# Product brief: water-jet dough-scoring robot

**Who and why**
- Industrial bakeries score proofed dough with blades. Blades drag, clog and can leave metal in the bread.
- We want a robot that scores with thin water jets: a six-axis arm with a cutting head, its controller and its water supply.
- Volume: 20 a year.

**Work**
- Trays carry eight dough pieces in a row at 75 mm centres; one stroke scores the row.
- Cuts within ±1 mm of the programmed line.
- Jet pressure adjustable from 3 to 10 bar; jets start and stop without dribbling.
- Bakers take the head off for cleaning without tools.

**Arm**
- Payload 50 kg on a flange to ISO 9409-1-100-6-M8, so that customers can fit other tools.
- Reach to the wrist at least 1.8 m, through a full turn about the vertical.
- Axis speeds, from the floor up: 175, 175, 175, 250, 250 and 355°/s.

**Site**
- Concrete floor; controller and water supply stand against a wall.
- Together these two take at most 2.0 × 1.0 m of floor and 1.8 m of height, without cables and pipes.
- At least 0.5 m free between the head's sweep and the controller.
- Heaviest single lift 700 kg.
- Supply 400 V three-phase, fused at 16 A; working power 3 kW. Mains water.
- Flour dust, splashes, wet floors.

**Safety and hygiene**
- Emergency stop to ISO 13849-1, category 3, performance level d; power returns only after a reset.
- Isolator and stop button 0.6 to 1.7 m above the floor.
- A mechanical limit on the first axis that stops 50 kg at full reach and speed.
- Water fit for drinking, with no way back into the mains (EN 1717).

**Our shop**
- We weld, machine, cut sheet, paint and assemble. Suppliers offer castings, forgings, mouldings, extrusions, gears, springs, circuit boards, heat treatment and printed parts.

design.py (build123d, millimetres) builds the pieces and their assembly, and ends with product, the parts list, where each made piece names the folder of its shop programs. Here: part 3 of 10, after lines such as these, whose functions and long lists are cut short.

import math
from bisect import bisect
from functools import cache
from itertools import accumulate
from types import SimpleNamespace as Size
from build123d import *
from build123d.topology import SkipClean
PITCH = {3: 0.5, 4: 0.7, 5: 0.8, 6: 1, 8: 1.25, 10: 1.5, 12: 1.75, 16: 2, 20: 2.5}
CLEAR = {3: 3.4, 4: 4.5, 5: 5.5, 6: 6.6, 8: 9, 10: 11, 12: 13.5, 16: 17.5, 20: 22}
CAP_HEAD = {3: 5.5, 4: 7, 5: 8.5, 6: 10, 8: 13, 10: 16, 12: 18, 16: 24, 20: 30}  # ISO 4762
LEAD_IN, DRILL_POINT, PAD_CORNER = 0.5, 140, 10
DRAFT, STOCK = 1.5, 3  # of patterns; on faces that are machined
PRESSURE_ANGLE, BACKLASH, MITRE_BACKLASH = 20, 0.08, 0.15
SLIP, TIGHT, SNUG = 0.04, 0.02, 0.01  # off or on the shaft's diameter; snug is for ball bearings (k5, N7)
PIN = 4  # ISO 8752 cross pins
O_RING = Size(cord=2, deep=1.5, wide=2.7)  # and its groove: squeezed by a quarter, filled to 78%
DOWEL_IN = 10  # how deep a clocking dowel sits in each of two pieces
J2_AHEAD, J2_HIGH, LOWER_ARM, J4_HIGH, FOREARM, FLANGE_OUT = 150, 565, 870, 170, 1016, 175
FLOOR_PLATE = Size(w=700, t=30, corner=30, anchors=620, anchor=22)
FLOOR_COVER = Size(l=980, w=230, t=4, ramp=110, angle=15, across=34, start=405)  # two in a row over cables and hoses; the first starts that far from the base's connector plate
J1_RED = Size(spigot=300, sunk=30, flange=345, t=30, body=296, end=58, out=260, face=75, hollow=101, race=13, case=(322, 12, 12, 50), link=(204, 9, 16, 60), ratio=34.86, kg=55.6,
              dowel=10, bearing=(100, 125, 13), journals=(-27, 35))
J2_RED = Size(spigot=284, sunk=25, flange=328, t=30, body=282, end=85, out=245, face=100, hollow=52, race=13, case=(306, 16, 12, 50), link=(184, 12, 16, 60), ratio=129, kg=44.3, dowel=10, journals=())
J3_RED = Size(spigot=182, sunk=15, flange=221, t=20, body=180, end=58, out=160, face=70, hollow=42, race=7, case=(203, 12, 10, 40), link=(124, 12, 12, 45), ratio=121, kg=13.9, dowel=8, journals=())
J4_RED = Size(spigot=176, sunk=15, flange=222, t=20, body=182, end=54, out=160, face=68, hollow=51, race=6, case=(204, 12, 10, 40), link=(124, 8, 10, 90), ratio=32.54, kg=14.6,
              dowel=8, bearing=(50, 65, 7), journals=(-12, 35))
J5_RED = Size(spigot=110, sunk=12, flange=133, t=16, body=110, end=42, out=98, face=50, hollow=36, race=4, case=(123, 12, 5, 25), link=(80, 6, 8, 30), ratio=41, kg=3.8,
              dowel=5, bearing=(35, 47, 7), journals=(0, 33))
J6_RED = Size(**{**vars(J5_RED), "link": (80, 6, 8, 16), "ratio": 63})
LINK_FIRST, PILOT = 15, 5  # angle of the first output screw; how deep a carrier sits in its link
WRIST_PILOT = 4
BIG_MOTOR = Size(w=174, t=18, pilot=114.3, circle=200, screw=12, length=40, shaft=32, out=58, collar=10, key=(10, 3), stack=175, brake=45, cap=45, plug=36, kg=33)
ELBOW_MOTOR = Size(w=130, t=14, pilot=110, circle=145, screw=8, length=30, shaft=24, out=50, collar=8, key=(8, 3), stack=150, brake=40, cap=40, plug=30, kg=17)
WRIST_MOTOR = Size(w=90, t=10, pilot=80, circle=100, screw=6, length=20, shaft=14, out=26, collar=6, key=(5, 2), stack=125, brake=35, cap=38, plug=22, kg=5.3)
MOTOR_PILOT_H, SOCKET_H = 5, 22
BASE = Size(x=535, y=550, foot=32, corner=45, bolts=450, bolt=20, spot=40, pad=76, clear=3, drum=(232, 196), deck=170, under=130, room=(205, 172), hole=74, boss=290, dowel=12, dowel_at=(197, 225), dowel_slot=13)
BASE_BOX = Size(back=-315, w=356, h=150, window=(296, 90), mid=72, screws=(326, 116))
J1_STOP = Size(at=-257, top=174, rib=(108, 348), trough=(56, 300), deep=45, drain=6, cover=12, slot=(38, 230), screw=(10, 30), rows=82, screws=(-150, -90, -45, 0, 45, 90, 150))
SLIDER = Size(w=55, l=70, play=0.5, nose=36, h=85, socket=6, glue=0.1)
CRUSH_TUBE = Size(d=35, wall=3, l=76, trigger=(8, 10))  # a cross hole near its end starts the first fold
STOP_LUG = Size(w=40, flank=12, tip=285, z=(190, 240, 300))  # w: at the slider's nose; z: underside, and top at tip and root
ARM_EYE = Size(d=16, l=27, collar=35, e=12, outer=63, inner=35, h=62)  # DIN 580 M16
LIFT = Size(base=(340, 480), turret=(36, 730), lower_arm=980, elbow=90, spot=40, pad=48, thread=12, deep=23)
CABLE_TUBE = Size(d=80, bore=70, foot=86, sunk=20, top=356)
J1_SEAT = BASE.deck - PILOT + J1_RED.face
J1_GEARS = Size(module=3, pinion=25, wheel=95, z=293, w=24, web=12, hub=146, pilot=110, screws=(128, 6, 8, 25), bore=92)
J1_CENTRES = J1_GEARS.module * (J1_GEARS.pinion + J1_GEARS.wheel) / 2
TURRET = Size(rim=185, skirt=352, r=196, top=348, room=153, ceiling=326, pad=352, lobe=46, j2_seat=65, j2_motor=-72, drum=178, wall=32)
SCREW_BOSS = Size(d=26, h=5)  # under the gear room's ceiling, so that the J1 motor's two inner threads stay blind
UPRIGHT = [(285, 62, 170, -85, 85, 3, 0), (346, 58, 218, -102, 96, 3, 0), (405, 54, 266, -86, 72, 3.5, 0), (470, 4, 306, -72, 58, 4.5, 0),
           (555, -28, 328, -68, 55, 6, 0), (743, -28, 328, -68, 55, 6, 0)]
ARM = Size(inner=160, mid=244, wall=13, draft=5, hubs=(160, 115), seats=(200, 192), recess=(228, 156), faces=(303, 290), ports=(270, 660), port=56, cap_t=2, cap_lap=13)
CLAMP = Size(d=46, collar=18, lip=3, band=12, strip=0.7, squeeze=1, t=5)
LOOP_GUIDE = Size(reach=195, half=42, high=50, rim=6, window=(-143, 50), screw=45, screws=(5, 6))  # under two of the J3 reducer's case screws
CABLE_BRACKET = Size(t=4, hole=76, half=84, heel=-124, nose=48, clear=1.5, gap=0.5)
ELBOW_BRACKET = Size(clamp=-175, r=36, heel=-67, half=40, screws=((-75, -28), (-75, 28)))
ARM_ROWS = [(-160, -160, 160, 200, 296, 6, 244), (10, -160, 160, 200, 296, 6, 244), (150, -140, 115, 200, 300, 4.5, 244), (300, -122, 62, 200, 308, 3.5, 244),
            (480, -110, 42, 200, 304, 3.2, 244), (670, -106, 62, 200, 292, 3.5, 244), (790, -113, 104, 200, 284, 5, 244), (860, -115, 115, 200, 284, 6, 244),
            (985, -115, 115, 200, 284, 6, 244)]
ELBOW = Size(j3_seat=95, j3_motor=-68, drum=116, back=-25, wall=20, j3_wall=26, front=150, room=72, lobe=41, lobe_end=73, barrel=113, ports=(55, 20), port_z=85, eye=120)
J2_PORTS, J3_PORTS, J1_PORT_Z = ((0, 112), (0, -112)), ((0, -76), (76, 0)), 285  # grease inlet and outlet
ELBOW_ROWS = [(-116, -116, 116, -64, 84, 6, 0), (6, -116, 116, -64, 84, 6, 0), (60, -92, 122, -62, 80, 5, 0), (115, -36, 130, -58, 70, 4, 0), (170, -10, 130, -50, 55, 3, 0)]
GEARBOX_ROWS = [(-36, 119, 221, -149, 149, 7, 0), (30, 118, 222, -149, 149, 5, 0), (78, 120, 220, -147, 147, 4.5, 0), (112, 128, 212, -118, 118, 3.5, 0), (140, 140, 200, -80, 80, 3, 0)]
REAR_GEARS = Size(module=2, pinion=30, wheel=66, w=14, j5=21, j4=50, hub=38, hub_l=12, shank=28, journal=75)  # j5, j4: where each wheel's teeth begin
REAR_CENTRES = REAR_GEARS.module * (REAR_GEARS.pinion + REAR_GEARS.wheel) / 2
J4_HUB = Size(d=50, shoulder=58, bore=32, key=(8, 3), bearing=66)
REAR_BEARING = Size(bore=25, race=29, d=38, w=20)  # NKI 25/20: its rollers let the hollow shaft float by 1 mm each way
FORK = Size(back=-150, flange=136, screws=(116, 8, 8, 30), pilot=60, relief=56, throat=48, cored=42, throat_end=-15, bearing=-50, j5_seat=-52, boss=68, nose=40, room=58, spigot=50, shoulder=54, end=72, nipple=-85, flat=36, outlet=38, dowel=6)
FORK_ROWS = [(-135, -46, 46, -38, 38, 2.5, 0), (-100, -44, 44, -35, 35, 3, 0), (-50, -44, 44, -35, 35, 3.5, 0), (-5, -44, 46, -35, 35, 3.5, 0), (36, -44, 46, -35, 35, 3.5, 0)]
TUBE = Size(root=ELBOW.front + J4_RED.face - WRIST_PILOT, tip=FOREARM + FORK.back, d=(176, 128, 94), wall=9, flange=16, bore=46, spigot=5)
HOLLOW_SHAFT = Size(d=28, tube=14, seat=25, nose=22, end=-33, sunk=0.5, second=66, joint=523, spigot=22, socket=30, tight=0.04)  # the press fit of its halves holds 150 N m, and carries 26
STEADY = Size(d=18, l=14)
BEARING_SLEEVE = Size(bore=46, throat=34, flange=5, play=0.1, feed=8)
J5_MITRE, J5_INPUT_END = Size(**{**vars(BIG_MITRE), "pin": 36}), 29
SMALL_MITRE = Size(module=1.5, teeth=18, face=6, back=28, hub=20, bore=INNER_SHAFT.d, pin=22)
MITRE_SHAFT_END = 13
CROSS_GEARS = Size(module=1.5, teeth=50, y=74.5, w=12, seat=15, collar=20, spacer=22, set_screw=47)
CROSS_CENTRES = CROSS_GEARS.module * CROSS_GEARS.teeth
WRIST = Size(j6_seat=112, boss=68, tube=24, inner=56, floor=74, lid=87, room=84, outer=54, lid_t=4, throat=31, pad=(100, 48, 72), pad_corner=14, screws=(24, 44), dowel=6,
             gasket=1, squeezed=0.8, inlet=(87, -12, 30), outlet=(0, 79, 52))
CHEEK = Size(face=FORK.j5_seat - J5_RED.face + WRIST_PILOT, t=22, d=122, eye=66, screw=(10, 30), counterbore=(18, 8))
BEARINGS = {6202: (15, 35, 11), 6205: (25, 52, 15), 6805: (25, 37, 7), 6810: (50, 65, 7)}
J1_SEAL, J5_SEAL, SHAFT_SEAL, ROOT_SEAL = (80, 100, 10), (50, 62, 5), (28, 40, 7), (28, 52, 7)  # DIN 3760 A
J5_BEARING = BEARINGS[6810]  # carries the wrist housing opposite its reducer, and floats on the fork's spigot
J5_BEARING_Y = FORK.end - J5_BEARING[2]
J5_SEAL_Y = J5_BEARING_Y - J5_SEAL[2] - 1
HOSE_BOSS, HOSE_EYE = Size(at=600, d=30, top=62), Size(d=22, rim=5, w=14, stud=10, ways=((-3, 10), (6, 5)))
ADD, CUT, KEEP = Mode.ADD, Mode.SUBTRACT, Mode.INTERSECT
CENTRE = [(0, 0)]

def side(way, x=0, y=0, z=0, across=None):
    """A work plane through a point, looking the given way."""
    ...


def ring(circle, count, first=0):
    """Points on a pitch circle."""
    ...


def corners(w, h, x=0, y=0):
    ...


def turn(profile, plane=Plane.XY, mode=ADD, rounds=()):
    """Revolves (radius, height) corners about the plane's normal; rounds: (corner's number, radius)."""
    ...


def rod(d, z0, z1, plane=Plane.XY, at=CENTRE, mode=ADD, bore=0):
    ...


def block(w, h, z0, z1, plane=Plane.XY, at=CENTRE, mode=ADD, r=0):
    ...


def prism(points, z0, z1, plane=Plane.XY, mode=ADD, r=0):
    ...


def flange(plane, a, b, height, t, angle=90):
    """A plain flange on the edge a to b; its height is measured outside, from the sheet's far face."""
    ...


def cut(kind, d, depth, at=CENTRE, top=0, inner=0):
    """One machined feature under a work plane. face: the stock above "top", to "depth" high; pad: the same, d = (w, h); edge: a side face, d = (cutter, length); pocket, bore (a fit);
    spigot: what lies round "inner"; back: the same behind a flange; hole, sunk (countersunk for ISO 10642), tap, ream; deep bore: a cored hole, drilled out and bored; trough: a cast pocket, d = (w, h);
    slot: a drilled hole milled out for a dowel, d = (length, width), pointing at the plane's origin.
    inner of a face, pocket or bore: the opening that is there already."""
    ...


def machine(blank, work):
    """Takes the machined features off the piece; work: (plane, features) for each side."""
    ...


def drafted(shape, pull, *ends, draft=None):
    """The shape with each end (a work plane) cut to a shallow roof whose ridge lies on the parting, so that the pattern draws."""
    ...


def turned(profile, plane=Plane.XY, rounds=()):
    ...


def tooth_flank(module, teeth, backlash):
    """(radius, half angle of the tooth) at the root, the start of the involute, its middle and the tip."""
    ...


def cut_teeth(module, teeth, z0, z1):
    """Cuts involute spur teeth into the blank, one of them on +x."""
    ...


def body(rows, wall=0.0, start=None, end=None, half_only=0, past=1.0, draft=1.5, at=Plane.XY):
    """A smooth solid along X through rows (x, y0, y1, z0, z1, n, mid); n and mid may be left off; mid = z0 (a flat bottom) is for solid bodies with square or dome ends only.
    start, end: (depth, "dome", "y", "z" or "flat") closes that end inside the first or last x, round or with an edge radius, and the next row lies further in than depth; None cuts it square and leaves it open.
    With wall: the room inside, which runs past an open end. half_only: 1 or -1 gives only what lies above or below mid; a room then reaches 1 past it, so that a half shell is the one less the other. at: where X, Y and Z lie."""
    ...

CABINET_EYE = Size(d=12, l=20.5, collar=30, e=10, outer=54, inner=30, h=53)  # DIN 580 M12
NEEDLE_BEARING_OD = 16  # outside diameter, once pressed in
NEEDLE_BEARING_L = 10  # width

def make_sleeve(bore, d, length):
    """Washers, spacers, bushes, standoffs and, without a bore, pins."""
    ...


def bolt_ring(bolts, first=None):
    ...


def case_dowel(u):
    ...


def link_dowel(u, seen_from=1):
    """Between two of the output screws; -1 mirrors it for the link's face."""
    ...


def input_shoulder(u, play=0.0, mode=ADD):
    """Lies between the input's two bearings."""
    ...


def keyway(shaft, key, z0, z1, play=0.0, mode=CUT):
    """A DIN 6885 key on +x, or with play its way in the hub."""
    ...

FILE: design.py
def make_j4_input():
    h, start = J4_HUB, REAR_GEARS.j4 - ELBOW.front
    d, seat = REAR_BEARING.d, h.bearing - ELBOW.front  # the seat lies clear of the wheel's press fit
    with BuildPart() as hub:
        turn([(d / 2 + 0.5, start), (h.d / 2 + TIGHT, start, 0.5), (h.d / 2 + TIGHT, start + REAR_GEARS.w), (h.shoulder / 2, start + REAR_GEARS.w), (h.shoulder / 2, -J4_RED.sunk),
              (J4_RED.hollow / 2 - 0.5, -J4_RED.sunk), (J4_RED.hollow / 2 - 0.5, 44), (h.bore / 2 + 1, 44), (h.bore / 2 + 1, seat + REAR_BEARING.w),
              ((d - SNUG) / 2, seat + REAR_BEARING.w), ((d - SNUG) / 2, seat), (d / 2 + 0.5, seat - 1)])
        input_shoulder(J4_RED)
        block(2 * h.key[1], h.key[0], start + 1, start + REAR_GEARS.w, at=[(h.d / 2, 0)])
    return hub.part


def make_wrist_input(u, mitre, apex):
    """The input shaft of a wrist reducer, with a seat for the mitre gear whose apex lies that far behind the seat."""
    end = (J5_INPUT_END if mitre is J5_MITRE else MITRE_SHAFT_END) - apex
    with BuildPart() as shaft:
        turn([(0, end), (mitre.bore / 2, end, 0.5), (mitre.bore / 2, mitre.back - apex), (u.hollow / 2 - 0.5, mitre.back - apex), (u.hollow / 2 - 0.5, u.face - 8), (0, u.face - 8)])
        input_shoulder(u)
        rod(PIN, -mitre.hub, mitre.hub, side("+X", z=mitre.pin - apex), mode=CUT)
    return shaft.part


def octagon(m):
    half, slant = m.w / 2, (m.circle / 2 - CAP_HEAD[m.screw] / 2 - 2) * math.sqrt(2)
    quarter = [(half, slant - half), (slant - half, half)]
    return [(x * c - y * s, x * s + y * c) for c, s in ((1, 0), (0, 1), (-1, 0), (0, -1)) for x, y in quarter]


def make_motor_stator(m):
    """Flange, stator stack and the power socket on +y."""
    with BuildPart() as stator:
        block(m.w, m.w, -m.t, 0, r=0.09 * m.w)
        prism(octagon(m), -m.stack, -m.t, r=3)
        rod(m.pilot - SLIP, 0, MOTOR_PILOT_H)
        chamfer(stator.edges().group_by(Axis.Z)[-1], LEAD_IN)
        rod(m.plug, m.w / 2, m.w / 2 + SOCKET_H, side("+Y", z=m.plug - m.stack))
        rod(CLEAR[m.screw], -m.t, 0, at=ring(m.circle, 4, 45), mode=CUT)
        rod(m.shaft + 8.1, -m.stack, MOTOR_PILOT_H, mode=CUT)
        rod(0.55 * m.w + 1, 14 - m.stack, -m.t - 14, mode=CUT)
        rod(m.shaft + 20, -m.t - 4, -m.t + 4, mode=CUT)
    return stator.part


def make_motor_rotor(m):
    with BuildPart() as rotor:
        turn([(0, 5 - m.stack - m.brake), (m.shaft / 2 + 4, 5 - m.stack - m.brake), (m.shaft / 2 + 4, 15 - m.stack), (0.275 * m.w, 15 - m.stack), (0.275 * m.w, -m.t - 15),
              (m.shaft / 2 + 4, -m.t - 15), (m.shaft / 2 + 4, m.collar), ((m.shaft - TIGHT) / 2, m.collar), ((m.shaft - TIGHT) / 2, m.out, 0.5), (0, m.out)])
        keyway(m.shaft, m.key, m.collar + 2, m.out - 2, mode=ADD)
        rod(end_screw(m), m.out - 2.5 * end_screw(m), m.out, mode=CUT)
    return rotor.part


def end_screw(m):
    return 5 if m is WRIST_MOTOR else 10


def make_motor_bearing(m):
    return make_sleeve(m.shaft + 8.1, m.shaft + 19.9, 7.8)


def make_motor_brake(m):
    with BuildPart() as brake:
        prism([(0.96 * x, 0.96 * y) for x, y in octagon(m)], -m.stack - m.brake, -m.stack, r=6)
        rod(m.shaft + 8.1, 4 - m.stack - m.brake, -m.stack, mode=CUT)
    return brake.part


def make_motor_encoder(m):
    back = -m.stack - m.brake
    with BuildPart() as cap:
        turn([(0, back - m.cap), (0.33 * m.w, back - m.cap), (0.38 * m.w, back), (0, back)], rounds=[(1, 8)])
        rod(16, 0, 0.38 * m.w + 12, side("+Y", z=back - m.cap / 2))
    return cap.part


def make_mitre_gear(g):
    """Straight teeth; the apex is the origin, the hub lies on +z, a gap on +x."""
    r, lean = g.module * g.teeth / 2, math.sqrt(0.5)
    toe = 1 - g.face * lean / r
    heel = lambda v, share=1: (share * (r + v * lean), share * (r - v * lean))
    low = -1.6 * g.module
    flank = [(a * math.sin(math.pi * lean / g.teeth - half), a * math.cos(math.pi * lean / g.teeth - half) - r / lean) for a, half in tooth_flank(g.module, g.teeth / lean, MITRE_BACKLASH)]
    flank.append((flank[-1][0] + 0.3, flank[-1][1] + 0.6))
    outline = flank + [(-u, v) for u, v in flank[::-1]]
    ends = [Wire.make_polygon([(heel(v, share)[0], u * share, heel(v, share)[1]) for u, v in outline]) for share in (toe - 0.1, 1.1)]
    with BuildPart() as gear:
        turn([(g.bore / 2, heel(low, toe)[1]), heel(low, toe), heel(g.module, toe), heel(g.module), heel(low), (g.hub / 2, heel(low)[1] + 1), (g.hub / 2, g.back, 0.5), (g.bore / 2, g.back, 0.5)])
        rod(PIN, -g.hub, g.hub, side("+X", z=g.pin), mode=CUT)
        with PolarLocations(0, g.teeth):
            add(Solid.make_loft(ends, ruled=True), mode=CUT, clean=False)
    return gear.part


# ---------------------------------------------------------------- Castings: the outer body, the cored room, and what is machined on each side
def case_seat(u, cored):
    """Face, pilot bore, tapped ring and dowel hole for a reducer's case."""
    circle, count, thread, length = u.case
    return [cut("face", u.flange + 4, 4 * STOCK, inner=cored), cut("bore", u.spigot, u.sunk + 1, inner=cored), cut("tap", thread, length - u.t + math.ceil(1.5 * PITCH[thread]), bolt_ring(u.case)),
            cut("ream", u.dowel, DOWEL_IN + 1, case_dowel(u))]


def sealed_bore(d, depth, at=CENTRE, cored=0):
    """A pilot bore with the groove for an O-ring round its mouth."""
    return [cut("pocket", d + 2 * O_RING.wide, O_RING.deep, at, inner=cored), cut("bore", d, depth - O_RING.deep, at, -O_RING.deep, cored)]


def link_dowel_hole(u, pilot):
    return cut("ream", u.dowel, DOWEL_IN + 1, link_dowel(u, -1), -pilot)


def motor_seat(m, wall, at=(0, 0), cored=0, bracket=0):
    """bracket: the thickness of one that lies under the heads of the two screws on +x."""
    screws, deep = [(at[0] + x, at[1] + y) for x, y in ring(m.circle, 4, 45)], m.length - m.t + math.ceil(1.5 * PITCH[m.screw])
    taps = [(deep, screws[1:3]), (deep - bracket, screws[::3])] if bracket else [(deep, screws)]
    return [*sealed_bore(m.pilot, wall + 1, [at], cored), *(cut("tap", m.screw, depth, places) for depth, places in taps)]


def link_holes(u):
    """The output screws, seen from the carrier."""
    return [(x, -y) for x, y in bolt_ring(u.link, LINK_FIRST)]


def grease_port(at, depth, face=14, stock=8, passage=3):
    return [cut("face", face, stock, [at]), cut("hole", passage, depth, [at]), cut("tap", 6, 7.5, [at])]


def eye_seat(at=(0, 0), top=0):
    return [cut("face", 20, 2 * STOCK, [at], top), cut("tap", 8, HOSE_EYE.stud + 2, [at], top)]


BASE_DOWELS = [(i * BASE.dowel_at[0], i * BASE.dowel_at[1]) for i in (-1, 1)]
BASE_HOLE, BASE_SLOT = ([(x, -y)] for x, y in BASE_DOWELS)  # seen from below: one dowel places the base, the other only keeps it from turning

STOP_SCREWS = [(i * J1_STOP.rows / 2, y) for i in (-1, 1) for y in J1_STOP.screws]
SLIDER_TRAVEL = (J1_STOP.trough[1] - SLIDER.l) / 2 + SLIDER.socket - CRUSH_TUBE.l
FLOOR_PLATE_WORK = [(side("+Z", z=FLOOR_PLATE.t), [cut("tap", BASE.bolt, FLOOR_PLATE.t + 6, corners(BASE.bolts, BASE.bolts)),
                                                    cut("hole", FLOOR_PLATE.anchor, FLOOR_PLATE.t + 1, corners(FLOOR_PLATE.anchors, FLOOR_PLATE.anchors)),
                                                    cut("ream", BASE.dowel, FLOOR_PLATE.t + 1, BASE_DOWELS)])]


def make_floor_plate():
    p = FLOOR_PLATE
    with BuildPart() as plate:
        block(p.w, p.w, 0, p.t, r=p.corner)
        machine(plate.part, FLOOR_PLATE_WORK)
    return plate.part


def make_floor_cover():
    """Lies on its top, with a ramp bent up along each side."""
    c = FLOOR_COVER
    with BuildPart() as cover:
        block(c.l, c.w, 0, c.t)
        for j in (-1, 1):
            flange(Plane.XY, (-j * c.l / 2, -j * c.w / 2), (j * c.l / 2, -j * c.w / 2), c.ramp + 2 * c.t, c.t, c.angle)
    return cover.part


REAR_FACE = ((18, BASE_BOX.w + 50), BASE_BOX.mid + 8, [(BASE_BOX.back - 9, 0)])  # cut half from above and half from below
BASE_WORK = [
    (side("-Z"), [cut("face", BASE.pad + 6, 2 * STOCK, corners(BASE.bolts, BASE.bolts)), cut("face", 28, 2 * STOCK, bolt_ring(J1_RED.link, LINK_FIRST), -BASE.under),
                  cut("hole", CLEAR[BASE.bolt], BASE.foot + 2, corners(BASE.bolts, BASE.bolts)), cut("edge", *REAR_FACE),
                  cut("ream", BASE.dowel, 2 * DOWEL_IN + 1, BASE_HOLE), cut("tap", ARM_EYE.d, BASE.foot + 2, corners(*LIFT.base), -BASE.clear),
                  cut("hole", BASE.dowel - 0.2, 2 * DOWEL_IN + 2, BASE_SLOT), cut("slot", (BASE.dowel_slot, BASE.dowel), 2 * DOWEL_IN + 1, BASE_SLOT)]),
    (side("+Z", z=BASE.deck), [cut("face", BASE.boss + 10, 2 * STOCK, inner=BASE.hole), cut("bore", J1_RED.out, PILOT, inner=BASE.hole),
                               cut("bore", CABLE_TUBE.foot, CABLE_TUBE.sunk, top=-PILOT, inner=BASE.hole), cut("hole", CLEAR[16], BASE.deck - BASE.under, link_holes(J1_RED), -PILOT),
                               cut("face", BASE.spot, 2 * STOCK, corners(BASE.bolts, BASE.bolts), BASE.foot - 2 - BASE.deck), cut("edge", *REAR_FACE, BASE_BOX.h + 2 - BASE.deck),
                               link_dowel_hole(J1_RED, PILOT), cut("face", LIFT.spot, 2 * STOCK, corners(*LIFT.base), BASE.foot - 2 - BASE.deck)]),
    (side("+Z", J1_STOP.at, z=J1_STOP.top), [cut("pad", [v + 12 for v in J1_STOP.rib], 2 * STOCK), cut("trough", J1_STOP.trough, J1_STOP.deep),
                                             cut("tap", J1_STOP.screw[0], J1_STOP.screw[1] - J1_STOP.cover + 3, STOP_SCREWS)]),
    (side("-X", BASE_BOX.back, z=BASE_BOX.mid), [cut("tap", 6, 12, corners(*BASE_BOX.screws))]),
    *((side(out, J1_STOP.at, j * (BASE_BOX.w / 2 + STOCK), J1_STOP.top - J1_STOP.deep + 2), [cut("hole", J1_STOP.drain, (BASE_BOX.w - J1_STOP.trough[1]) / 2 + 2 * STOCK)]) for out, j in (("+Y", 1), ("-Y", -1))),
]


@cache
def base_skin():
    b, box = BASE, BASE_BOX
    with BuildPart() as skin:
        with BuildSketch(Plane.XY.offset(b.clear)):
            RectangleRounded(b.x, b.y, b.corner)
        extrude(amount=b.foot - b.clear, taper=4)
        fillet(skin.edges().group_by(Axis.Z)[-1], 6)
        with BuildSketch(Plane.XY.offset(b.clear)):
            with Locations(*corners(b.bolts, b.bolts)):
                Circle(b.pad / 2)
        extrude(amount=-b.clear - STOCK, taper=10)
        flare = [(0, b.clear), (b.drum[0] + 22, b.clear), (b.drum[0] + 20, b.foot - 2), (b.drum[0], b.foot + 8), (b.drum[1], b.deck - 6), (b.boss / 2, b.deck - 4), (b.boss / 2 - 1, b.deck + STOCK), (0, b.deck + STOCK)]
        turn(flare, rounds=[(3, 20), (4, 20)])
        with BuildPart(mode=Mode.PRIVATE) as outlet:
            with BuildSketch(Plane.XY.offset(b.clear)):
                with Locations((box.back / 2 - 2.75, 0)):
                    RectangleRounded(-box.back + 5.5, box.w + 10, 12)
            extrude(amount=box.h - b.clear, taper=1.2)
            fillet(outlet.edges().group_by(Axis.Z)[-1], 8)
        add(outlet.part)
        with BuildSketch(Plane.XY.offset(box.h - 5)):
            with Locations((J1_STOP.at, 0)):
                RectangleRounded(*(v + 2 for v in J1_STOP.rib), 12)
        extrude(amount=J1_STOP.top + STOCK - box.h + 5, taper=2)
        with BuildSketch(Plane.XY.offset(J1_STOP.top + STOCK)):
            with Locations((J1_STOP.at, 0)):
                RectangleRounded(*(v - 2 * STOCK for v in J1_STOP.trough), PAD_CORNER)
        extrude(amount=-J1_STOP.deep, taper=2, mode=CUT)
        fillet(skin.edges().filter_by_position(Axis.Z, J1_STOP.top + STOCK - J1_STOP.deep - 0.1, J1_STOP.top + STOCK - J1_STOP.deep + 0.1), STOCK)
    return skin.part


@cache
def base_room():
    b, box = BASE, BASE_BOX
    with BuildPart() as room:
        turn([(0, -40), (b.room[0] - 3, -40), (b.room[0], b.clear), (b.room[1], b.under + 4), (J1_RED.link[0] / 2 + 22, b.under + 4), (J1_RED.link[0] / 2 + 14, b.under - STOCK),
              (b.hole / 2, b.under - STOCK), (b.hole / 2 - 2, b.deck + 30), (0, b.deck + 30)], rounds=[(3, 15)])
        block(*box.window, 0, 12 - box.back, side("-X", z=box.mid), r=15)
    return room.part


def casting(skin, room, work):
    with BuildPart() as piece:
        add(skin)
        if room:
            add(room, mode=CUT)
        machine(piece.part, work)
    return piece.part


SLIDER_BODY, TUBE_HIGH = J1_STOP.deep - SLIDER.play, J1_STOP.deep / 2
SLIDER_WORK = [(side("+Z", z=SLIDER.h), [cut("spigot", SLIDER.w + SLIDER.l - 30, SLIDER.h - SLIDER_BODY, inner=SLIDER.nose)]),
               *((side(out, y=j * SLIDER.l / 2, z=TUBE_HIGH), [cut("bore", CRUSH_TUBE.d + SLIDER.glue, SLIDER.socket)]) for out, j in (("+Y", 1), ("-Y", -1)))]
CRUSH_TUBE_WORK = [(side("+X", CRUSH_TUBE.d / 2, z=CRUSH_TUBE.l - CRUSH_TUBE.trigger[1]), [cut("hole", CRUSH_TUBE.trigger[0], CRUSH_TUBE.d + 1)])]
STOP_COVER_WORK = [(side("+Z", z=J1_STOP.cover), [cut("sunk", J1_STOP.screw[0], J1_STOP.cover + 1, STOP_SCREWS)])]


def slider_blank():
    with BuildPart() as blank:
        block(SLIDER.w, SLIDER.l, 0, SLIDER.h)
    return blank.part


def make_stop_slider():
    with BuildPart() as slider:
        machine(slider_blank(), SLIDER_WORK)
    return slider.part


def make_crush_tube():
    c = CRUSH_TUBE
    with BuildPart() as tube:
        rod(c.d, 0, c.l, bore=c.d - 2 * c.wall)
        machine(tube.part, CRUSH_TUBE_WORK)
    return tube.part


def stop_cover_blank():
    with BuildPart() as blank:
        block(*J1_STOP.rib, 0, J1_STOP.cover, r=12)
        block(*J1_STOP.slot, 0, J1_STOP.cover, mode=CUT, r=SLIDER.nose / 2)
    return blank.part


def make_stop_cover():
    """Holds the slider down in its trough."""
    with BuildPart() as cover:
        machine(stop_cover_blank(), STOP_COVER_WORK)
    return cover.part


def make_base():
    return casting(base_skin(), base_room(), BASE_WORK)


TURRET_WORK = [
    (side("-Z", z=TURRET.rim), [cut("face", 2 * TURRET.r + 4, 2 * STOCK, inner=TURRET.skirt - 8), cut("pocket", TURRET.skirt, J1_SEAT - TURRET.rim, inner=TURRET.skirt - 8)]),
    (side("-Z", z=J1_SEAT), [cut("face", TURRET.skirt, 3 * STOCK, inner=J1_RED.spigot - 8), *case_seat(J1_RED, J1_RED.spigot - 8)[1:]]),
    (side("-Z", z=TURRET.ceiling), [cut("bore", J1_SEAL[1], J1_SEAL[2] + 2, inner=88)]),
    (side("+Z", -J1_CENTRES, z=TURRET.pad), [cut("pad", (BIG_MOTOR.w + 16, BIG_MOTOR.w + 24), 4 * STOCK), *motor_seat(BIG_MOTOR, TURRET.pad - TURRET.ceiling + 4, bracket=CABLE_BRACKET.t)]),
    (side("+Y", J2_AHEAD, TURRET.j2_seat, J2_HIGH), case_seat(J2_RED, J2_RED.spigot - 8)),
    (side("-Y", J2_AHEAD, TURRET.j2_motor, J2_HIGH), [cut("face", 262, 3 * STOCK, inner=BIG_MOTOR.pilot - 8), *motor_seat(BIG_MOTOR, TURRET.wall, cored=BIG_MOTOR.pilot - 8),
                                                       *[f for at in J2_PORTS for f in grease_port(at, 42, passage=4)]]),
    (side("-Y", y=4 - TURRET.r, z=J1_PORT_Z), grease_port((0, 0), 46, passage=4)),
    (side("+Y", y=TURRET.r - 4, z=J1_PORT_Z), grease_port((0, 0), 46, passage=4)),
    (side("+Y", LIFT.turret[0], LIFT.pad / 2 + 2, LIFT.turret[1], "+Z"), [cut("edge", (18, LIFT.pad + 4), LIFT.pad + 4, [(9, 0)])]),
    (side("+Z", LIFT.turret[0], z=LIFT.turret[1]), [cut("tap", ARM_EYE.d, ARM_EYE.l + 4)]),
]
UPRIGHT_PLANE = Plane((0, 0, 0), (0, 0, 1), (0, 1, 0))
ALONG_X = Plane((0, 0, 0), (1, 0, 0), (0, -1, 0))


def raised(outline, w):
    """A pad of this width across the parting y = 0, from its (x, z) corners, with draft to both sides."""
    with BuildPart() as pad:
        with BuildSketch(Plane.XZ):
            Polygon(*outline, align=None)
            fillet(vertices(), 5)
        extrude(amount=w / 2, taper=DRAFT, both=True)
    return pad.part


def stop_lug():
    """A wedge, so that it is widest where it leaves the skirt, and still meets the slider squarely at the end of the crush."""
    g, root = STOP_LUG, TURRET.r - 12
    half = [(x, g.w / 2 - (x + J1_STOP.at) * math.tan(math.radians(g.flank))) for x in (root - 5, g.tip + 5)]
    with BuildPart() as lug:
        add(raised([(root, g.z[0]), (g.tip, g.z[0]), (g.tip, g.z[1]), (root, g.z[2])], 2 * g.w))
        prism([(x, -y) for x, y in half] + half[::-1], g.z[0] - 5, g.z[2] + 5, mode=KEEP)
    return lug.part


def eye_pad(x, top, w, high):
    return raised([(x - w / 2, top - high), (x + w / 2, top - high), (x + w / 2, top + STOCK), (x - w / 2, top + STOCK)], w)


@cache
def turret_skin():
    t = TURRET
    bell = turned([(0, t.rim - 12), (t.r, t.rim - 12), (t.r, t.top - 5), (70, t.top + 1), (0, t.top + 1)], rounds=[(2, 42)])
    with BuildPart() as pad:
        with BuildSketch(side("+Y", across="+Z")):
            Polygon((t.pad + 6, -J1_CENTRES - 96), (t.pad + 6, -J1_CENTRES + 92), (250, -J1_CENTRES + 92), (250, -J1_CENTRES - 30), (300, -J1_CENTRES - 92), align=None)
            fillet(vertices(), 8)
        extrude(amount=BIG_MOTOR.w / 2 + 8, taper=DRAFT, both=True)
    with BuildPart() as skin:
        add([drafted(bell, "+Y", side("-Z", z=t.rim - 5.5), side("+Z", z=t.top), draft=1), pad.part, body(UPRIGHT, end=(t.drum, "z"), draft=ARM.draft, at=UPRIGHT_PLANE)])
        turn([(0, t.j2_motor - STOCK), (126, t.j2_motor - STOCK), (150, -30), (172, 0), (J2_RED.flange / 2 + 4, t.j2_seat - 4), (J2_RED.flange / 2, t.j2_seat + STOCK), (0, t.j2_seat + STOCK)], side("+Y", J2_AHEAD, 0, J2_HIGH))
        add([stop_lug(), eye_pad(*LIFT.turret, LIFT.pad, 65)])
    return skin.part


@cache
def turret_rooms():
    """The J1 gear room and the J2 room, each with its prints."""
    t, bore = TURRET, J1_RED.spigot / 2 - 4
    with BuildPart() as gears:
        turn([(0, t.rim - 60), (t.skirt / 2 - 4, t.rim - 60), (t.skirt / 2 - 4, J1_SEAT - STOCK), (bore, J1_SEAT - STOCK), (bore, J1_SEAT + J1_RED.sunk - 2), (t.room, J1_SEAT + J1_RED.sunk + 6),
              (t.room, t.ceiling), (44, t.ceiling), (44, t.top + 28), (0, t.top + 28)], rounds=[(6, 5)])
        rod(2 * t.lobe, J1_SEAT + J1_RED.sunk + 4, t.ceiling, at=[(-J1_CENTRES, 0)])
        for x, y in BRACKET_SCREWS:
            turn([(0, -SCREW_BOSS.h), (SCREW_BOSS.d / 2 - 2, -SCREW_BOSS.h), (SCREW_BOSS.d / 2, 0), (0, 0)], side("+Z", x, y, t.ceiling), CUT)
    with BuildPart() as drum:
        plane, r, pilot = side("+Y", J2_AHEAD, 0, J2_HIGH), J2_RED.spigot / 2 - 4, BIG_MOTOR.pilot / 2 - 4
        turn([(0, t.j2_motor - 40), (pilot - 2, t.j2_motor - 40), (pilot, t.j2_motor + t.wall), (r - 8, t.j2_motor + t.wall + 6), (r, 0), (r - 3, t.j2_seat + 40), (0, t.j2_seat + 40)], plane, rounds=[(3, 20)])
        block(100, 140, -33, 25, plane, [(8, 142)], r=30)
    return drafted(gears.part, "+Y", side("-Z", z=t.rim - 50), side("+Z", z=t.top + 26)), drum.part


def make_turret():
    return casting(turret_skin(), turret_rooms(), TURRET_WORK)


BRACKET_SCREWS = [(x - J1_CENTRES, y) for x, y in ring(BIG_MOTOR.circle, 4, 45) if x > 0]


def make_cable_bracket():
    """One half of a pair: each lies on a corner of the J1 motor's flange, and they clamp the cables above their tube, so that these twist in it."""
    b, (flat, corner) = CABLE_BRACKET, octagon(BIG_MOTOR)[0]
    x = flat + b.clear - J1_CENTRES
    with BuildPart() as bracket:
        prism([(x, b.gap), (x, corner), (b.heel, corner + x - b.heel), (b.heel, b.half), (x - 4, b.half), (20, b.nose - 2), (b.nose, 20), (b.nose, b.gap)], 0, b.t, r=2)
        rod(b.hole, 0, b.t, mode=CUT)
        rod(CLEAR[BIG_MOTOR.screw], 0, b.t, at=BRACKET_SCREWS[:1], mode=CUT)
    return bracket.part


def hub_work(u, k, z):
    """Both sides of one of the lower arm's hubs."""
    web, cap = ARM.seats[k] - ARM.inner, ring(ARM.recess[k] + ARM.cap_lap, 4, 45)
    return [(side("-Y", 0, ARM.inner, z), [cut("face", u.out + 34, 2 * STOCK), cut("bore", u.out, PILOT), cut("hole", CLEAR[u.link[2]], web, link_holes(u), -PILOT), link_dowel_hole(u, PILOT)]),
            (side("+Y", 0, ARM.faces[k], z), [cut("face", ARM.recess[k] + 2 * ARM.cap_lap + 4, 4 * STOCK, inner=ARM.recess[k] - 10),
                                              cut("face", ARM.recess[k] - 12, 2 * STOCK, top=ARM.seats[k] - ARM.faces[k]), cut("tap", 5, 10, cap)])]


LOWER_ARM_WORK = [*hub_work(J2_RED, 0, 0), *hub_work(J3_RED, 1, LOWER_ARM),
                  (side("+Y", 0, ARM.faces[1], LIFT.lower_arm, "+Z"), [cut("edge", (18, 100), 2 * (ARM.faces[1] - ARM.mid), [(9, 0)])]),
                  (side("+Z", 0, ARM.mid, LIFT.lower_arm), [cut("tap", LIFT.thread, LIFT.deep)])]


@cache
def lower_arm_skin():
    with BuildPart() as skin:
        add(body(ARM_ROWS, start=(ARM.hubs[0], "z"), end=(ARM.hubs[1], "z"), draft=ARM.draft, at=UPRIGHT_PLANE))
        for k, (u, z) in enumerate(((J2_RED, 0), (J3_RED, LOWER_ARM))):
            plane, r, top = side("+Y", z=z), ARM.recess[k] / 2, ARM.faces[k] + STOCK + 1
            turn([(0, ARM.inner - STOCK), (u.out / 2 + 14, ARM.inner - STOCK), (u.out / 2 + 24, ARM.mid - 10), (r + ARM.cap_lap + 12, ARM.mid + 10), (r + ARM.cap_lap + 1, top), (0, top)], plane)
    return skin.part


@cache
def lower_arm_rooms():
    """The beam's hollow, and the recess of each hub."""
    with BuildPart() as room:
        add(body([(85, -153, 142, 200, 297, 5.3, ARM.mid), *ARM_ROWS[2:6], (800, -113, 106, 200, 284, 5.1, ARM.mid)], ARM.wall, past=0, draft=ARM.draft, at=UPRIGHT_PLANE))
        for recess, z in zip(ARM.recess, (0, LOWER_ARM)):
            turn([(0, -60), (recess / 2 + 20, -60), (recess / 2 + 17, 0), (recess / 2 + 20, 70), (0, 70)], side("+Y", 0, ARM.mid, z), CUT)
        for z in ARM.ports:
            turn([(0, 60), (ARM.port / 2, 60), (ARM.port / 2, 165), (0, 172)], side("-X", 0, ARM.mid, z))
    recesses = [turned([(0, seat + STOCK), (d / 2 - 3, seat + STOCK), (d / 2, face), (d / 2 - 2, face + 40), (0, face + 40)], side("+Y", z=z), [(1, 2)])
                for d, seat, face, z in zip(ARM.recess, ARM.seats, ARM.faces, (0, LOWER_ARM))]
    return room.part, *recesses


def make_lower_arm():
    return casting(lower_arm_skin(), lower_arm_rooms(), LOWER_ARM_WORK)


def make_hub_cap(k):
    with BuildPart() as cap:
        rod(ARM.recess[k] + 2 * ARM.cap_lap, 0, ARM.cap_t)
        rod(CLEAR[5], 0, ARM.cap_t, at=ring(ARM.recess[k] + ARM.cap_lap, 4, 45), mode=CUT)
    return cap.part


PINIONS_AT, ELBOW_EYE = [(i * REAR_CENTRES, 0) for i in (-1, 1)], J4_HIGH + ELBOW.barrel - 2
ELBOW_WORK = [
    (side("+Y", y=ELBOW.j3_seat), case_seat(J3_RED, J3_RED.spigot - 8)),
    (side("-Y", y=ELBOW.j3_motor), [cut("face", 186, 3 * STOCK, inner=ELBOW_MOTOR.pilot - 8), *motor_seat(ELBOW_MOTOR, ELBOW.j3_wall + 1, cored=ELBOW_MOTOR.pilot - 8),
                                    *[f for at in J3_PORTS for f in grease_port(at, 32)], cut("tap", 8, 18, ELBOW_BRACKET.screws)]),
    (side("+X", ELBOW.front, z=J4_HIGH), [cut("face", J4_RED.flange + 20, 4 * STOCK, inner=J4_RED.spigot - 8), cut("bore", J4_RED.spigot, 26, inner=J4_RED.spigot - 8), *case_seat(J4_RED, 0)[2:]]),
    (side("-X", ELBOW.back, z=J4_HIGH), [cut("pad", (2 * REAR_CENTRES + WRIST_MOTOR.w + 30, WRIST_MOTOR.w + 18), 9 * STOCK),
                                         *[f for y in (-REAR_CENTRES, 0, REAR_CENTRES) for f in motor_seat(WRIST_MOTOR, ELBOW.wall, (y, 0))],
                                         cut("face", 44, STOCK, PINIONS_AT, ELBOW.back - REAR_GEARS.journal),
                                         cut("bore", BEARINGS[6805][1] - SNUG, BEARINGS[6805][2] + 1, PINIONS_AT, ELBOW.back - REAR_GEARS.journal)]),
    (side("+Z", z=J4_HIGH + ELBOW.port_z), [f for x in ELBOW.ports for f in grease_port((x, 0), 18)]),
    (side("+Z", ELBOW.eye, z=ELBOW_EYE), eye_seat()),
    (side("+Z", LIFT.elbow, z=ELBOW_EYE), [cut("face", CABINET_EYE.collar + 2, 2 * STOCK), cut("tap", LIFT.thread, LIFT.deep)]),
]


@cache
def elbow_skin():
    e = ELBOW
    barrel = turned([(0, e.back + 4), (52, e.back + 4), (85, e.back + 14), (88, 76), (e.barrel, 108), (e.barrel, e.front + 12), (0, e.front + 12)], side("+X", z=J4_HIGH), [(2, 16), (3, 40), (4, 20)])
    with BuildPart() as skin:
        add([body(ELBOW_ROWS, start=(e.drum, "z"), at=UPRIGHT_PLANE), drafted(body(GEARBOX_ROWS, at=ALONG_X), "+Y", side("-X", e.back - 7)), drafted(barrel, "+Y", side("+X", e.front + 5))])
        turn([(0, e.j3_motor - STOCK), (90, e.j3_motor - STOCK), (102, -20), (114, 0), (J3_RED.flange / 2 + 2, e.j3_seat - 4), (J3_RED.flange / 2, e.j3_seat + STOCK), (0, e.j3_seat + STOCK)], side("+Y"))
        add(eye_pad(LIFT.elbow, ELBOW_EYE, CABINET_EYE.collar + 4, 32))
    return skin.part


@cache
def elbow_rooms():
    e, inside = ELBOW, ELBOW.back + ELBOW.wall
    with BuildPart() as gears:
        bore = J4_RED.spigot / 2 - 4
        turn([(0, inside), (e.room, inside), (e.room, e.front - 60), (bore, e.front - 40), (bore, e.front + 90), (0, e.front + 90)], side("+X", z=J4_HIGH), rounds=[(1, 12)])
        block(2 * (REAR_CENTRES + e.lobe), 2 * e.lobe, inside, e.lobe_end, side("+X", z=J4_HIGH), r=e.lobe - 1)
    r, pilot = J3_RED.spigot / 2 - 4, ELBOW_MOTOR.pilot / 2 - 4
    drum = turned([(0, e.j3_motor - 35), (pilot - 2, e.j3_motor - 35), (pilot, e.j3_motor + e.j3_wall), (r - 2, e.j3_motor + e.j3_wall + 2), (r, 0), (r - 4, e.j3_seat + 35), (0, e.j3_seat + 35)], side("+Y"), [(3, 10)])
    return drafted(gears.part, "+Y", side("+X", e.front + 85)), drum


def make_elbow_bracket():
    """Beside the J3 motor: it holds the bundle where it fans out, so that nothing pulls on the motors' plugs."""
    b, t = ELBOW_BRACKET, CLAMP.t
    with BuildPart() as bracket:
        prism([(b.heel, -b.half), (b.heel, b.half), (b.clamp, b.r - 1), (b.clamp, 1 - b.r)], 0, t, r=5)
        rod(2 * b.r, 0, t, at=[(b.clamp, 0)])
        rod(CLAMP.d, 0, t, at=[(b.clamp, 0)], mode=CUT)
        rod(CLEAR[8], 0, t, at=b.screws, mode=CUT)
    return bracket.part


GUIDE_SCREWS = [bolt_ring(J3_RED.case)[k] for k in LOOP_GUIDE.screws]


def make_loop_guide():
    """Holds the elbow's end of the J3 loop in the lane beside the lower arm; from there the bundle crosses behind the drum, fast to the elbow."""
    g, t = LOOP_GUIDE, CLAMP.t
    with BuildPart() as guide:
        block(g.reach - J3_RED.out / 2, 2 * g.half, 0, t, at=[(-(g.reach + J3_RED.out / 2) / 2, 0)])
        rod(J3_RED.body + 2, 0, t, mode=CUT)
        rod(CLEAR[J3_RED.case[2]], 0, t, at=GUIDE_SCREWS, mode=CUT)
        rod(g.window[1], 0, t, at=[(g.window[0], 0)], mode=CUT)
        flange(Plane.XY, (-g.reach, g.half), (-g.reach, -g.half), g.high + CLAMP.d / 2 + g.rim, t)
        rod(CLAMP.d, 0, 2 * t, side("-X", -g.reach, 0, g.high), mode=CUT)
    return guide.part


def make_elbow_casing():
    return casting(elbow_skin(), elbow_rooms(), ELBOW_WORK)


FORK_DOWEL = ring(FORK.screws[0], 1)
FOREARM_WORK = [
    (side("-X", TUBE.root), [cut("face", TUBE.d[0] + 10, 3 * STOCK, inner=TUBE.bore), cut("bore", J4_RED.out, WRIST_PILOT, inner=TUBE.bore),
                             cut("tap", J4_RED.link[2], 21, link_holes(J4_RED), -WRIST_PILOT), link_dowel_hole(J4_RED, WRIST_PILOT),
                             cut("bore", ROOT_SEAL[1], ROOT_SEAL[2] + 1, top=-WRIST_PILOT, inner=TUBE.bore)]),  # this seal keeps the elbow's grease out of the forearm
    (side("+X", TUBE.tip + TUBE.spigot), [cut("face", FORK.flange + 10, 3 * STOCK, inner=TUBE.bore), cut("spigot", FORK.flange + 10, TUBE.spigot, inner=FORK.pilot - SLIP),
                                          cut("back", FORK.flange + 4, 2 * STOCK, top=-TUBE.spigot - TUBE.flange, inner=TUBE.d[2] + 4), cut("hole", CLEAR[8], TUBE.flange + 2, bolt_ring(FORK.screws), -TUBE.spigot),
                                          cut("ream", FORK.dowel, DOWEL_IN + 1, FORK_DOWEL, -TUBE.spigot)]),
    (side("+Z", HOSE_BOSS.at, z=HOSE_BOSS.top), [cut("face", HOSE_BOSS.d + 4, 2 * STOCK), cut("tap", 8, HOSE_EYE.stud + 2)]),
]


@cache
def forearm_skin():
    t, (root, waist, neck), back = TUBE, (d / 2 for d in TUBE.d), TUBE.tip - TUBE.flange
    tube = turned([(0, t.root - 8), (root, t.root - 8), (root, t.root + 45), (waist, t.root + 140), (neck, back - 110), (neck, back), (0, back)], side("+X"), [(2, 200), (3, 200), (4, 400)])
    collar = turned([(0, back - 8), (FORK.flange / 2, back - 8), (FORK.flange / 2, t.tip + 12), (0, t.tip + 12)], side("+X"))
    with BuildPart() as skin:
        add([drafted(tube, "+Z", side("-X", t.root - 5)), drafted(collar, "+Z", side("-X", back - 4), side("+X", t.tip + t.spigot + 5))])
        turn([(0, 30), (HOSE_BOSS.d / 2 + 3, 30), (HOSE_BOSS.d / 2, HOSE_BOSS.top + STOCK), (0, HOSE_BOSS.top + STOCK)], side("+Z", HOSE_BOSS.at))
    return skin.part


@cache
def forearm_room():
    t, (root, waist, neck) = TUBE, (d / 2 - TUBE.wall for d in TUBE.d)
    return turned([(0, t.root - 75), (t.bore / 2, t.root - 70), (t.bore / 2, t.root + 22), (root - 2, t.root + 46), (waist, t.root + 140), (neck, t.tip - 126), (neck, t.tip - 30), (t.bore / 2, t.tip - 10),
                   (t.bore / 2, t.tip + 75), (0, t.tip + 80)], side("+X"), [(3, 10), (6, 10)])


def make_forearm():
    return casting(forearm_skin(), forearm_room(), FOREARM_WORK)


CROSS_BEARING = BEARINGS[6202]
OUTER_SPACER = CROSS_BEARING[1] - 0.1  # a set screw holds it, and it keeps the inner bearing on its shoulder against the mitre gear's thrust
FORK_WORK = [
    (side("-X", FORK.back), [cut("face", FORK.flange + 10, 3 * STOCK, inner=FORK.relief - 2), *sealed_bore(FORK.pilot, TUBE.spigot + BEARING_SLEEVE.flange + 1, cored=FORK.relief - 2),
                             cut("bore", BEARINGS[6205][1] - SNUG, 20, top=FORK.back - FORK.bearing + 20, inner=FORK.cored), cut("tap", 8, 30, bolt_ring(FORK.screws)),
                             cut("deep bore", FORK.throat, FORK.throat_end - FORK.bearing, top=FORK.back - FORK.bearing),  # in line with the bearing's seat, past the mitre gear's tips
                             cut("ream", FORK.dowel, DOWEL_IN + 1, FORK_DOWEL)]),
    (side("-Y", y=FORK.j5_seat), [cut("face", 2 * FORK.boss + 6, 3 * STOCK, inner=FORK.room), *case_seat(J5_RED, FORK.room)[1:]]),
    (side("+Y", y=FORK.end), [cut("face", 64, 2 * STOCK), cut("spigot", 88, FORK.end - FORK.shoulder, inner=FORK.spigot), cut("bore", CROSS_BEARING[1] - SNUG, FORK.end - SMALL_MITRE.back),
                              cut("pocket", WRIST.throat, 6, top=SMALL_MITRE.back - FORK.end)]),
    (side("+Z", FORK.nipple, z=33), grease_port((0, 0), 8)),
    (side("+Z", z=FORK.outlet), grease_port((0, 0), 12)),
    (side("+Z", y=CROSS_GEARS.set_screw, z=FORK.flat), [cut("face", 11, 2 * STOCK), cut("tap", 6, FORK.flat - CROSS_BEARING[1] / 2 + 2)]),
]


@cache
def fork_skin():
    f = FORK
    root = turned([(0, f.back - 8), (f.flange / 2, f.back - 8), (f.flange / 2, f.back + 16), (30, f.back + 44), (0, f.back + 44)], side("+X"), [(2, 4)])
    hub = turned([(0, f.j5_seat - 8), (f.boss, f.j5_seat - 8), (f.boss, f.j5_seat + 19), (f.nose, f.j5_seat + 31), (f.nose - 2, f.shoulder + 2), (29, f.shoulder + 4), (28, f.end + 6), (0, f.end + 6)], side("+Y"), [(2, 3), (3, 8)])
    with BuildPart() as skin:
        add([body(FORK_ROWS, end=(35, "y")), drafted(root, "+Z", side("-X", f.back - 5)), drafted(hub, "+Z", side("-Y", y=f.j5_seat - 5), side("+Y", y=f.end + 4))])
    return skin.part


@cache
def fork_room():
    f = FORK
    with BuildPart() as room:
        turn([(0, f.back - 50), (f.relief / 2, f.back - 47), (f.relief / 2, f.bearing - 21), (f.cored / 2, f.bearing - 17), (f.cored / 2, 0), (0, 0)], side("+X"))
        turn([(0, f.j5_seat - 45), (f.room / 2, f.j5_seat - 42), (f.room / 2, 25), (0, 25)], side("+Y"), rounds=[(2, 4)])
    return room.part


def make_wrist_fork():
    return casting(fork_skin(), fork_room(), FORK_WORK)


LID_SCREWS = [(CROSS_CENTRES / 2 + i * x, j * y) for i in (-1, 1) for x, y in ((CROSS_CENTRES / 2 + 34, 34), (16, 46)) for j in (-1, 1)]
CHEEK_SCREWS, CHEEK_DOWELS = corners(*WRIST.screws, WRIST.pad[0]), [(WRIST.pad[0] + i * WRIST.screws[0] / 2, 0) for i in (-1, 1)]
CROSS_AT = [(CROSS_CENTRES, 0)]

WRIST_WORK = [
    (side("+Y", y=WRIST.lid), [cut("pad", (CROSS_CENTRES + 2 * WRIST.outer + 8, 2 * WRIST.outer + 8), 3 * STOCK, [(CROSS_CENTRES / 2, 0)]),
                               cut("pocket", WRIST.room, WRIST.lid - WRIST.floor, CENTRE + CROSS_AT), cut("bore", J5_BEARING[1] - SNUG, WRIST.floor - J5_BEARING_Y, top=WRIST.floor - WRIST.lid),
                               cut("bore", J5_SEAL[1], J5_BEARING_Y - J5_SEAL_Y, top=J5_BEARING_Y - WRIST.lid), cut("pocket", FORK.spigot + 4, 7, top=J5_SEAL_Y - WRIST.lid),
                               cut("bore", CROSS_BEARING[1] - SNUG, WRIST.floor - SMALL_MITRE.back, CROSS_AT, WRIST.floor - WRIST.lid),
                               cut("pocket", WRIST.throat, SMALL_MITRE.back, CROSS_AT, SMALL_MITRE.back - WRIST.lid), cut("tap", 4, 10, LID_SCREWS)]),
    (side("+X", WRIST.j6_seat), [cut("face", 2 * WRIST.boss + 1, 7 * STOCK), *case_seat(J6_RED, 0)[1:], cut("pocket", 34, 20, top=-J6_RED.sunk - 1),
                                 cut("tap", 6, 9, [(CROSS_GEARS.set_screw, 0)], -J6_RED.sunk - 1)]),
    (side("-Y", y=CHEEK.face), [cut("pad", (WRIST.pad[1] + 16, WRIST.pad[2] + 16), 3 * STOCK, [(WRIST.pad[0], 0)]), cut("tap", CHEEK.screw[0], 19, CHEEK_SCREWS), cut("ream", WRIST.dowel, 11, CHEEK_DOWELS)]),
    (side("+Z", *WRIST.inlet), grease_port((0, 0), 21, 16, 40, passage=4.5)),
    (side("+Z", *WRIST.outlet), grease_port((0, 0), 13, 12, passage=4.5)),
]


@cache
def wrist_skin():
    w, x = WRIST, CROSS_CENTRES
    with BuildPart() as gearbox:
        with BuildSketch(side("+Y", x / 2, w.inner)):
            SlotCenterToCenter(x, 2 * w.outer)
        extrude(amount=w.lid + 8 - w.inner)
        fillet(gearbox.edges().group_by(Axis.Y)[0], 8)
    with BuildPart() as pad:
        block(*w.pad[1:], 30, 8 - CHEEK.face, side("-Y", w.pad[0]), r=w.pad_corner)
    nose = turned([(0, x + 3), (22, x + 3), (w.boss, w.j6_seat - 16), (w.boss, w.j6_seat + 8), (0, w.j6_seat + 8)], side("+X"), [(2, 3)])
    with BuildPart() as skin:
        add([drafted(gearbox.part, "+Z", side("+Y", y=w.lid + 5), side("-Y", y=w.inner)), drafted(nose, "+Z", side("+X", w.j6_seat + 5)),
             drafted(pad.part, "+Z", side("-Y", y=CHEEK.face - 4), side("+Y", y=-30), side("+X", w.pad[0] + w.pad[1] / 2), side("-X", w.pad[0] - w.pad[1] / 2))])
        turn([(0, -w.tube), (w.tube, -w.tube), (w.tube, w.inner + 6), (0, w.inner + 6)], side("+Y", x), rounds=[(1, w.tube - 1)])
    return skin.part


def make_wrist_housing():
    return casting(wrist_skin(), None, WRIST_WORK)


def make_wrist_gasket():
    with BuildPart() as gasket:
        with BuildSketch():
            with Locations((CROSS_CENTRES / 2, 0)):
                SlotCenterToCenter(CROSS_CENTRES, 2 * WRIST.outer)
            with Locations(*CENTRE, *CROSS_AT):
                Circle(WRIST.room / 2, mode=CUT)
            with Locations(*LID_SCREWS):
                Circle(CLEAR[4] / 2, mode=CUT)
        extrude(amount=WRIST.gasket)
    return gasket.part


def make_wrist_lid():
    with BuildPart() as lid:
        with BuildSketch():
            with Locations((CROSS_CENTRES / 2, 0)):
                SlotCenterToCenter(CROSS_CENTRES, 2 * WRIST.outer)
            with Locations(*LID_SCREWS):
                Circle(CLEAR[4] / 2, mode=CUT)
        extrude(amount=WRIST.lid_t)
    return lid.part


CHEEK_HEADS = J5_RED.link[3] - 14  # thickness under the heads of the output screws
CHEEK_WORK = [
    (side("-Z"), [cut("pad", (230, CHEEK.d + 14), 2 * STOCK, [(32, 0)]), cut("bore", J5_RED.out, WRIST_PILOT), cut("hole", CLEAR[8], CHEEK.t, link_holes(J5_RED), -WRIST_PILOT),
                  cut("hole", CLEAR[CHEEK.screw[0]], CHEEK.t + 2, CHEEK_SCREWS), cut("ream", WRIST.dowel, 11, CHEEK_DOWELS), link_dowel_hole(J5_RED, WRIST_PILOT)]),
    (side("+Z", z=CHEEK.t), [cut("face", 98, 6, top=WRIST_PILOT + CHEEK_HEADS - CHEEK.t), cut("pocket", *CHEEK.counterbore, CHEEK_SCREWS), *eye_seat((CHEEK.eye, 0), -2)]),
]


@cache
def cheek_skin():
    end, half = WRIST.pad[0] + WRIST.pad[1] / 2 + 3, WRIST.pad[2] / 2
    with BuildPart() as skin:
        with BuildSketch(Plane.XY.offset(-STOCK)):
            Circle(CHEEK.d / 2)
            lean = math.radians(78)
            touch = (CHEEK.d / 2 * math.cos(lean), CHEEK.d / 2 * math.sin(lean))
            tip = (end, touch[1] - (end - touch[0]) / math.tan(lean))
            Polygon(touch, (touch[0], -touch[1]), (tip[0], -tip[1]), tip, align=None)
            fillet(vertices().group_by(Axis.X)[-1], 14)
        extrude(amount=CHEEK.t + STOCK, taper=4)
        fillet(skin.edges().group_by(Axis.Z)[-1], 4)
    return skin.part


def make_wrist_cheek():
    return casting(cheek_skin(), None, CHEEK_WORK)


# ---------------------------------------------------------------- Turned pieces: each profile is (radius, height, chamfer) about z
def tip_radius(module, teeth):
    return module * (teeth + 2) / 2


def cross_hole(d, z, across):
    """A reamed hole straight through, along x."""
    return side("+X", across / 2, z=z), [cut("ream", d, across + 2)]


CABLE_TUBE_PROFILE = [(CABLE_TUBE.bore / 2 + 1, 0, 1), ((CABLE_TUBE.foot + 4 * TIGHT) / 2, 0, 1), ((CABLE_TUBE.foot + 4 * TIGHT) / 2, CABLE_TUBE.sunk), (CABLE_TUBE.d / 2, CABLE_TUBE.sunk),
                      (CABLE_TUBE.d / 2, CABLE_TUBE.top - BASE.deck + PILOT + CABLE_TUBE.sunk, 1.5), (CABLE_TUBE.bore / 2 + 1, CABLE_TUBE.top - BASE.deck + PILOT + CABLE_TUBE.sunk, 1)]


def make_cable_tube():
    return turned(CABLE_TUBE_PROFILE)


J1_WHEEL_PROFILE = [(J1_GEARS.pilot / 2, 0, LEAD_IN), (tip_radius(J1_GEARS.module, J1_GEARS.wheel), 0, LEAD_IN), (tip_radius(J1_GEARS.module, J1_GEARS.wheel), J1_GEARS.w, LEAD_IN),
                    (128, J1_GEARS.w), (122, J1_GEARS.web), (J1_GEARS.pilot / 2, J1_GEARS.web, LEAD_IN)]
J1_WHEEL_WORK = [(side("+Z", z=J1_GEARS.web), [cut("hole", CLEAR[8], J1_GEARS.web + 1, bolt_ring(J1_GEARS.screws))])]


def make_j1_wheel():
    with BuildPart() as wheel:
        turn(J1_WHEEL_PROFILE)
        machine(wheel.part, J1_WHEEL_WORK)
        cut_teeth(J1_GEARS.module, J1_GEARS.wheel, 0, J1_GEARS.w)
    return wheel.part


def pinion(m, module, teeth, start, w, shank, journal=0):
    """A pinion on a motor's keyed shaft, with z as on the motor; a screw in the shaft's end draws it against the collar. With a journal, its far end runs in a bearing of the casing."""
    r, bore, seat, end = tip_radius(module, teeth), m.shaft / 2, m.out + 1, start + w
    (d, _, width), neck = BEARINGS[6805], REAR_GEARS.shank / 2
    beyond = [(neck, end), (neck, journal), ((d + SNUG) / 2, journal), ((d + SNUG) / 2, journal + width, LEAD_IN), (bore + 3, journal + width, LEAD_IN), (bore + 3, seat), (bore, seat)]
    profile = [(bore, m.collar, LEAD_IN), (shank / 2, m.collar, LEAD_IN), (shank / 2, start), (r, start, LEAD_IN), (r, end, LEAD_IN), *(beyond if journal else [(bore, end, LEAD_IN)])]
    return Size(motor=m, module=module, teeth=teeth, start=start, end=end, profile=profile, washer=seat if journal else end)


PINION_JOURNAL = REAR_GEARS.journal - ELBOW.back
J1_PINION = pinion(BIG_MOTOR, J1_GEARS.module, J1_GEARS.pinion, TURRET.pad - J1_GEARS.z - J1_GEARS.w - 1, J1_GEARS.w + 2, 52)
J4_PINION = pinion(WRIST_MOTOR, REAR_GEARS.module, REAR_GEARS.pinion, REAR_GEARS.j4 - ELBOW.back - 1, REAR_GEARS.w + 2, REAR_GEARS.shank + 4, PINION_JOURNAL)
J5_PINION = pinion(WRIST_MOTOR, REAR_GEARS.module, REAR_GEARS.pinion, REAR_GEARS.j5 - ELBOW.back - 1, REAR_GEARS.w + 2, REAR_GEARS.shank + 4, PINION_JOURNAL)


def make_pinion(p):
    with BuildPart() as gear:
        turn(p.profile)
        keyway(p.motor.shaft, p.motor.key, 0, p.end, 0.03)
        cut_teeth(p.module, p.teeth, p.start, p.end)
    return gear.part


REAR_TIP = tip_radius(REAR_GEARS.module, REAR_GEARS.wheel)
J4_WHEEL_PROFILE = [(J4_HUB.d / 2, 0, LEAD_IN), (REAR_TIP, 0, LEAD_IN), (REAR_TIP, REAR_GEARS.w, LEAD_IN), (J4_HUB.d / 2, REAR_GEARS.w, LEAD_IN)]
J5_WHEEL_PROFILE = [(HOLLOW_SHAFT.seat / 2, 0, LEAD_IN), (REAR_TIP, 0, LEAD_IN), (REAR_TIP, REAR_GEARS.w, LEAD_IN), (REAR_GEARS.hub / 2, REAR_GEARS.w),
                    (REAR_GEARS.hub / 2, REAR_GEARS.w + REAR_GEARS.hub_l, LEAD_IN), (HOLLOW_SHAFT.seat / 2, REAR_GEARS.w + REAR_GEARS.hub_l, LEAD_IN)]
J5_WHEEL_PIN = REAR_GEARS.w + REAR_GEARS.hub_l / 2
J5_WHEEL_WORK = [cross_hole(PIN, J5_WHEEL_PIN, REAR_GEARS.hub)]


def make_j4_wheel():
    with BuildPart() as wheel:
        turn(J4_WHEEL_PROFILE)
        keyway(J4_HUB.d, J4_HUB.key, 0, REAR_GEARS.w, 0.03)
        cut_teeth(REAR_GEARS.module, REAR_GEARS.wheel, 0, REAR_GEARS.w)
    return wheel.part


def make_j5_wheel():
    with BuildPart() as wheel:
        turn(J5_WHEEL_PROFILE)
        machine(wheel.part, J5_WHEEL_WORK)
        cut_teeth(REAR_GEARS.module, REAR_GEARS.wheel, 0, REAR_GEARS.w)
    return wheel.part


# Both drive shafts have z = 0 at the wrist centre and run back along +z.
HOLLOW_END, HOLLOW_SHOULDER = FOREARM - REAR_GEARS.j5, FOREARM - J4_HUB.bearing - REAR_BEARING.w
SOCKET_FLOOR = HOLLOW_SHAFT.joint - HOLLOW_SHAFT.socket
STEADY_AT = SOCKET_FLOOR - STEADY.l - HOLLOW_SHAFT.sunk
CUP_R, CUP_SEAT = (NEEDLE_BEARING_OD - TIGHT) / 2, NEEDLE_BEARING_L + HOLLOW_SHAFT.sunk
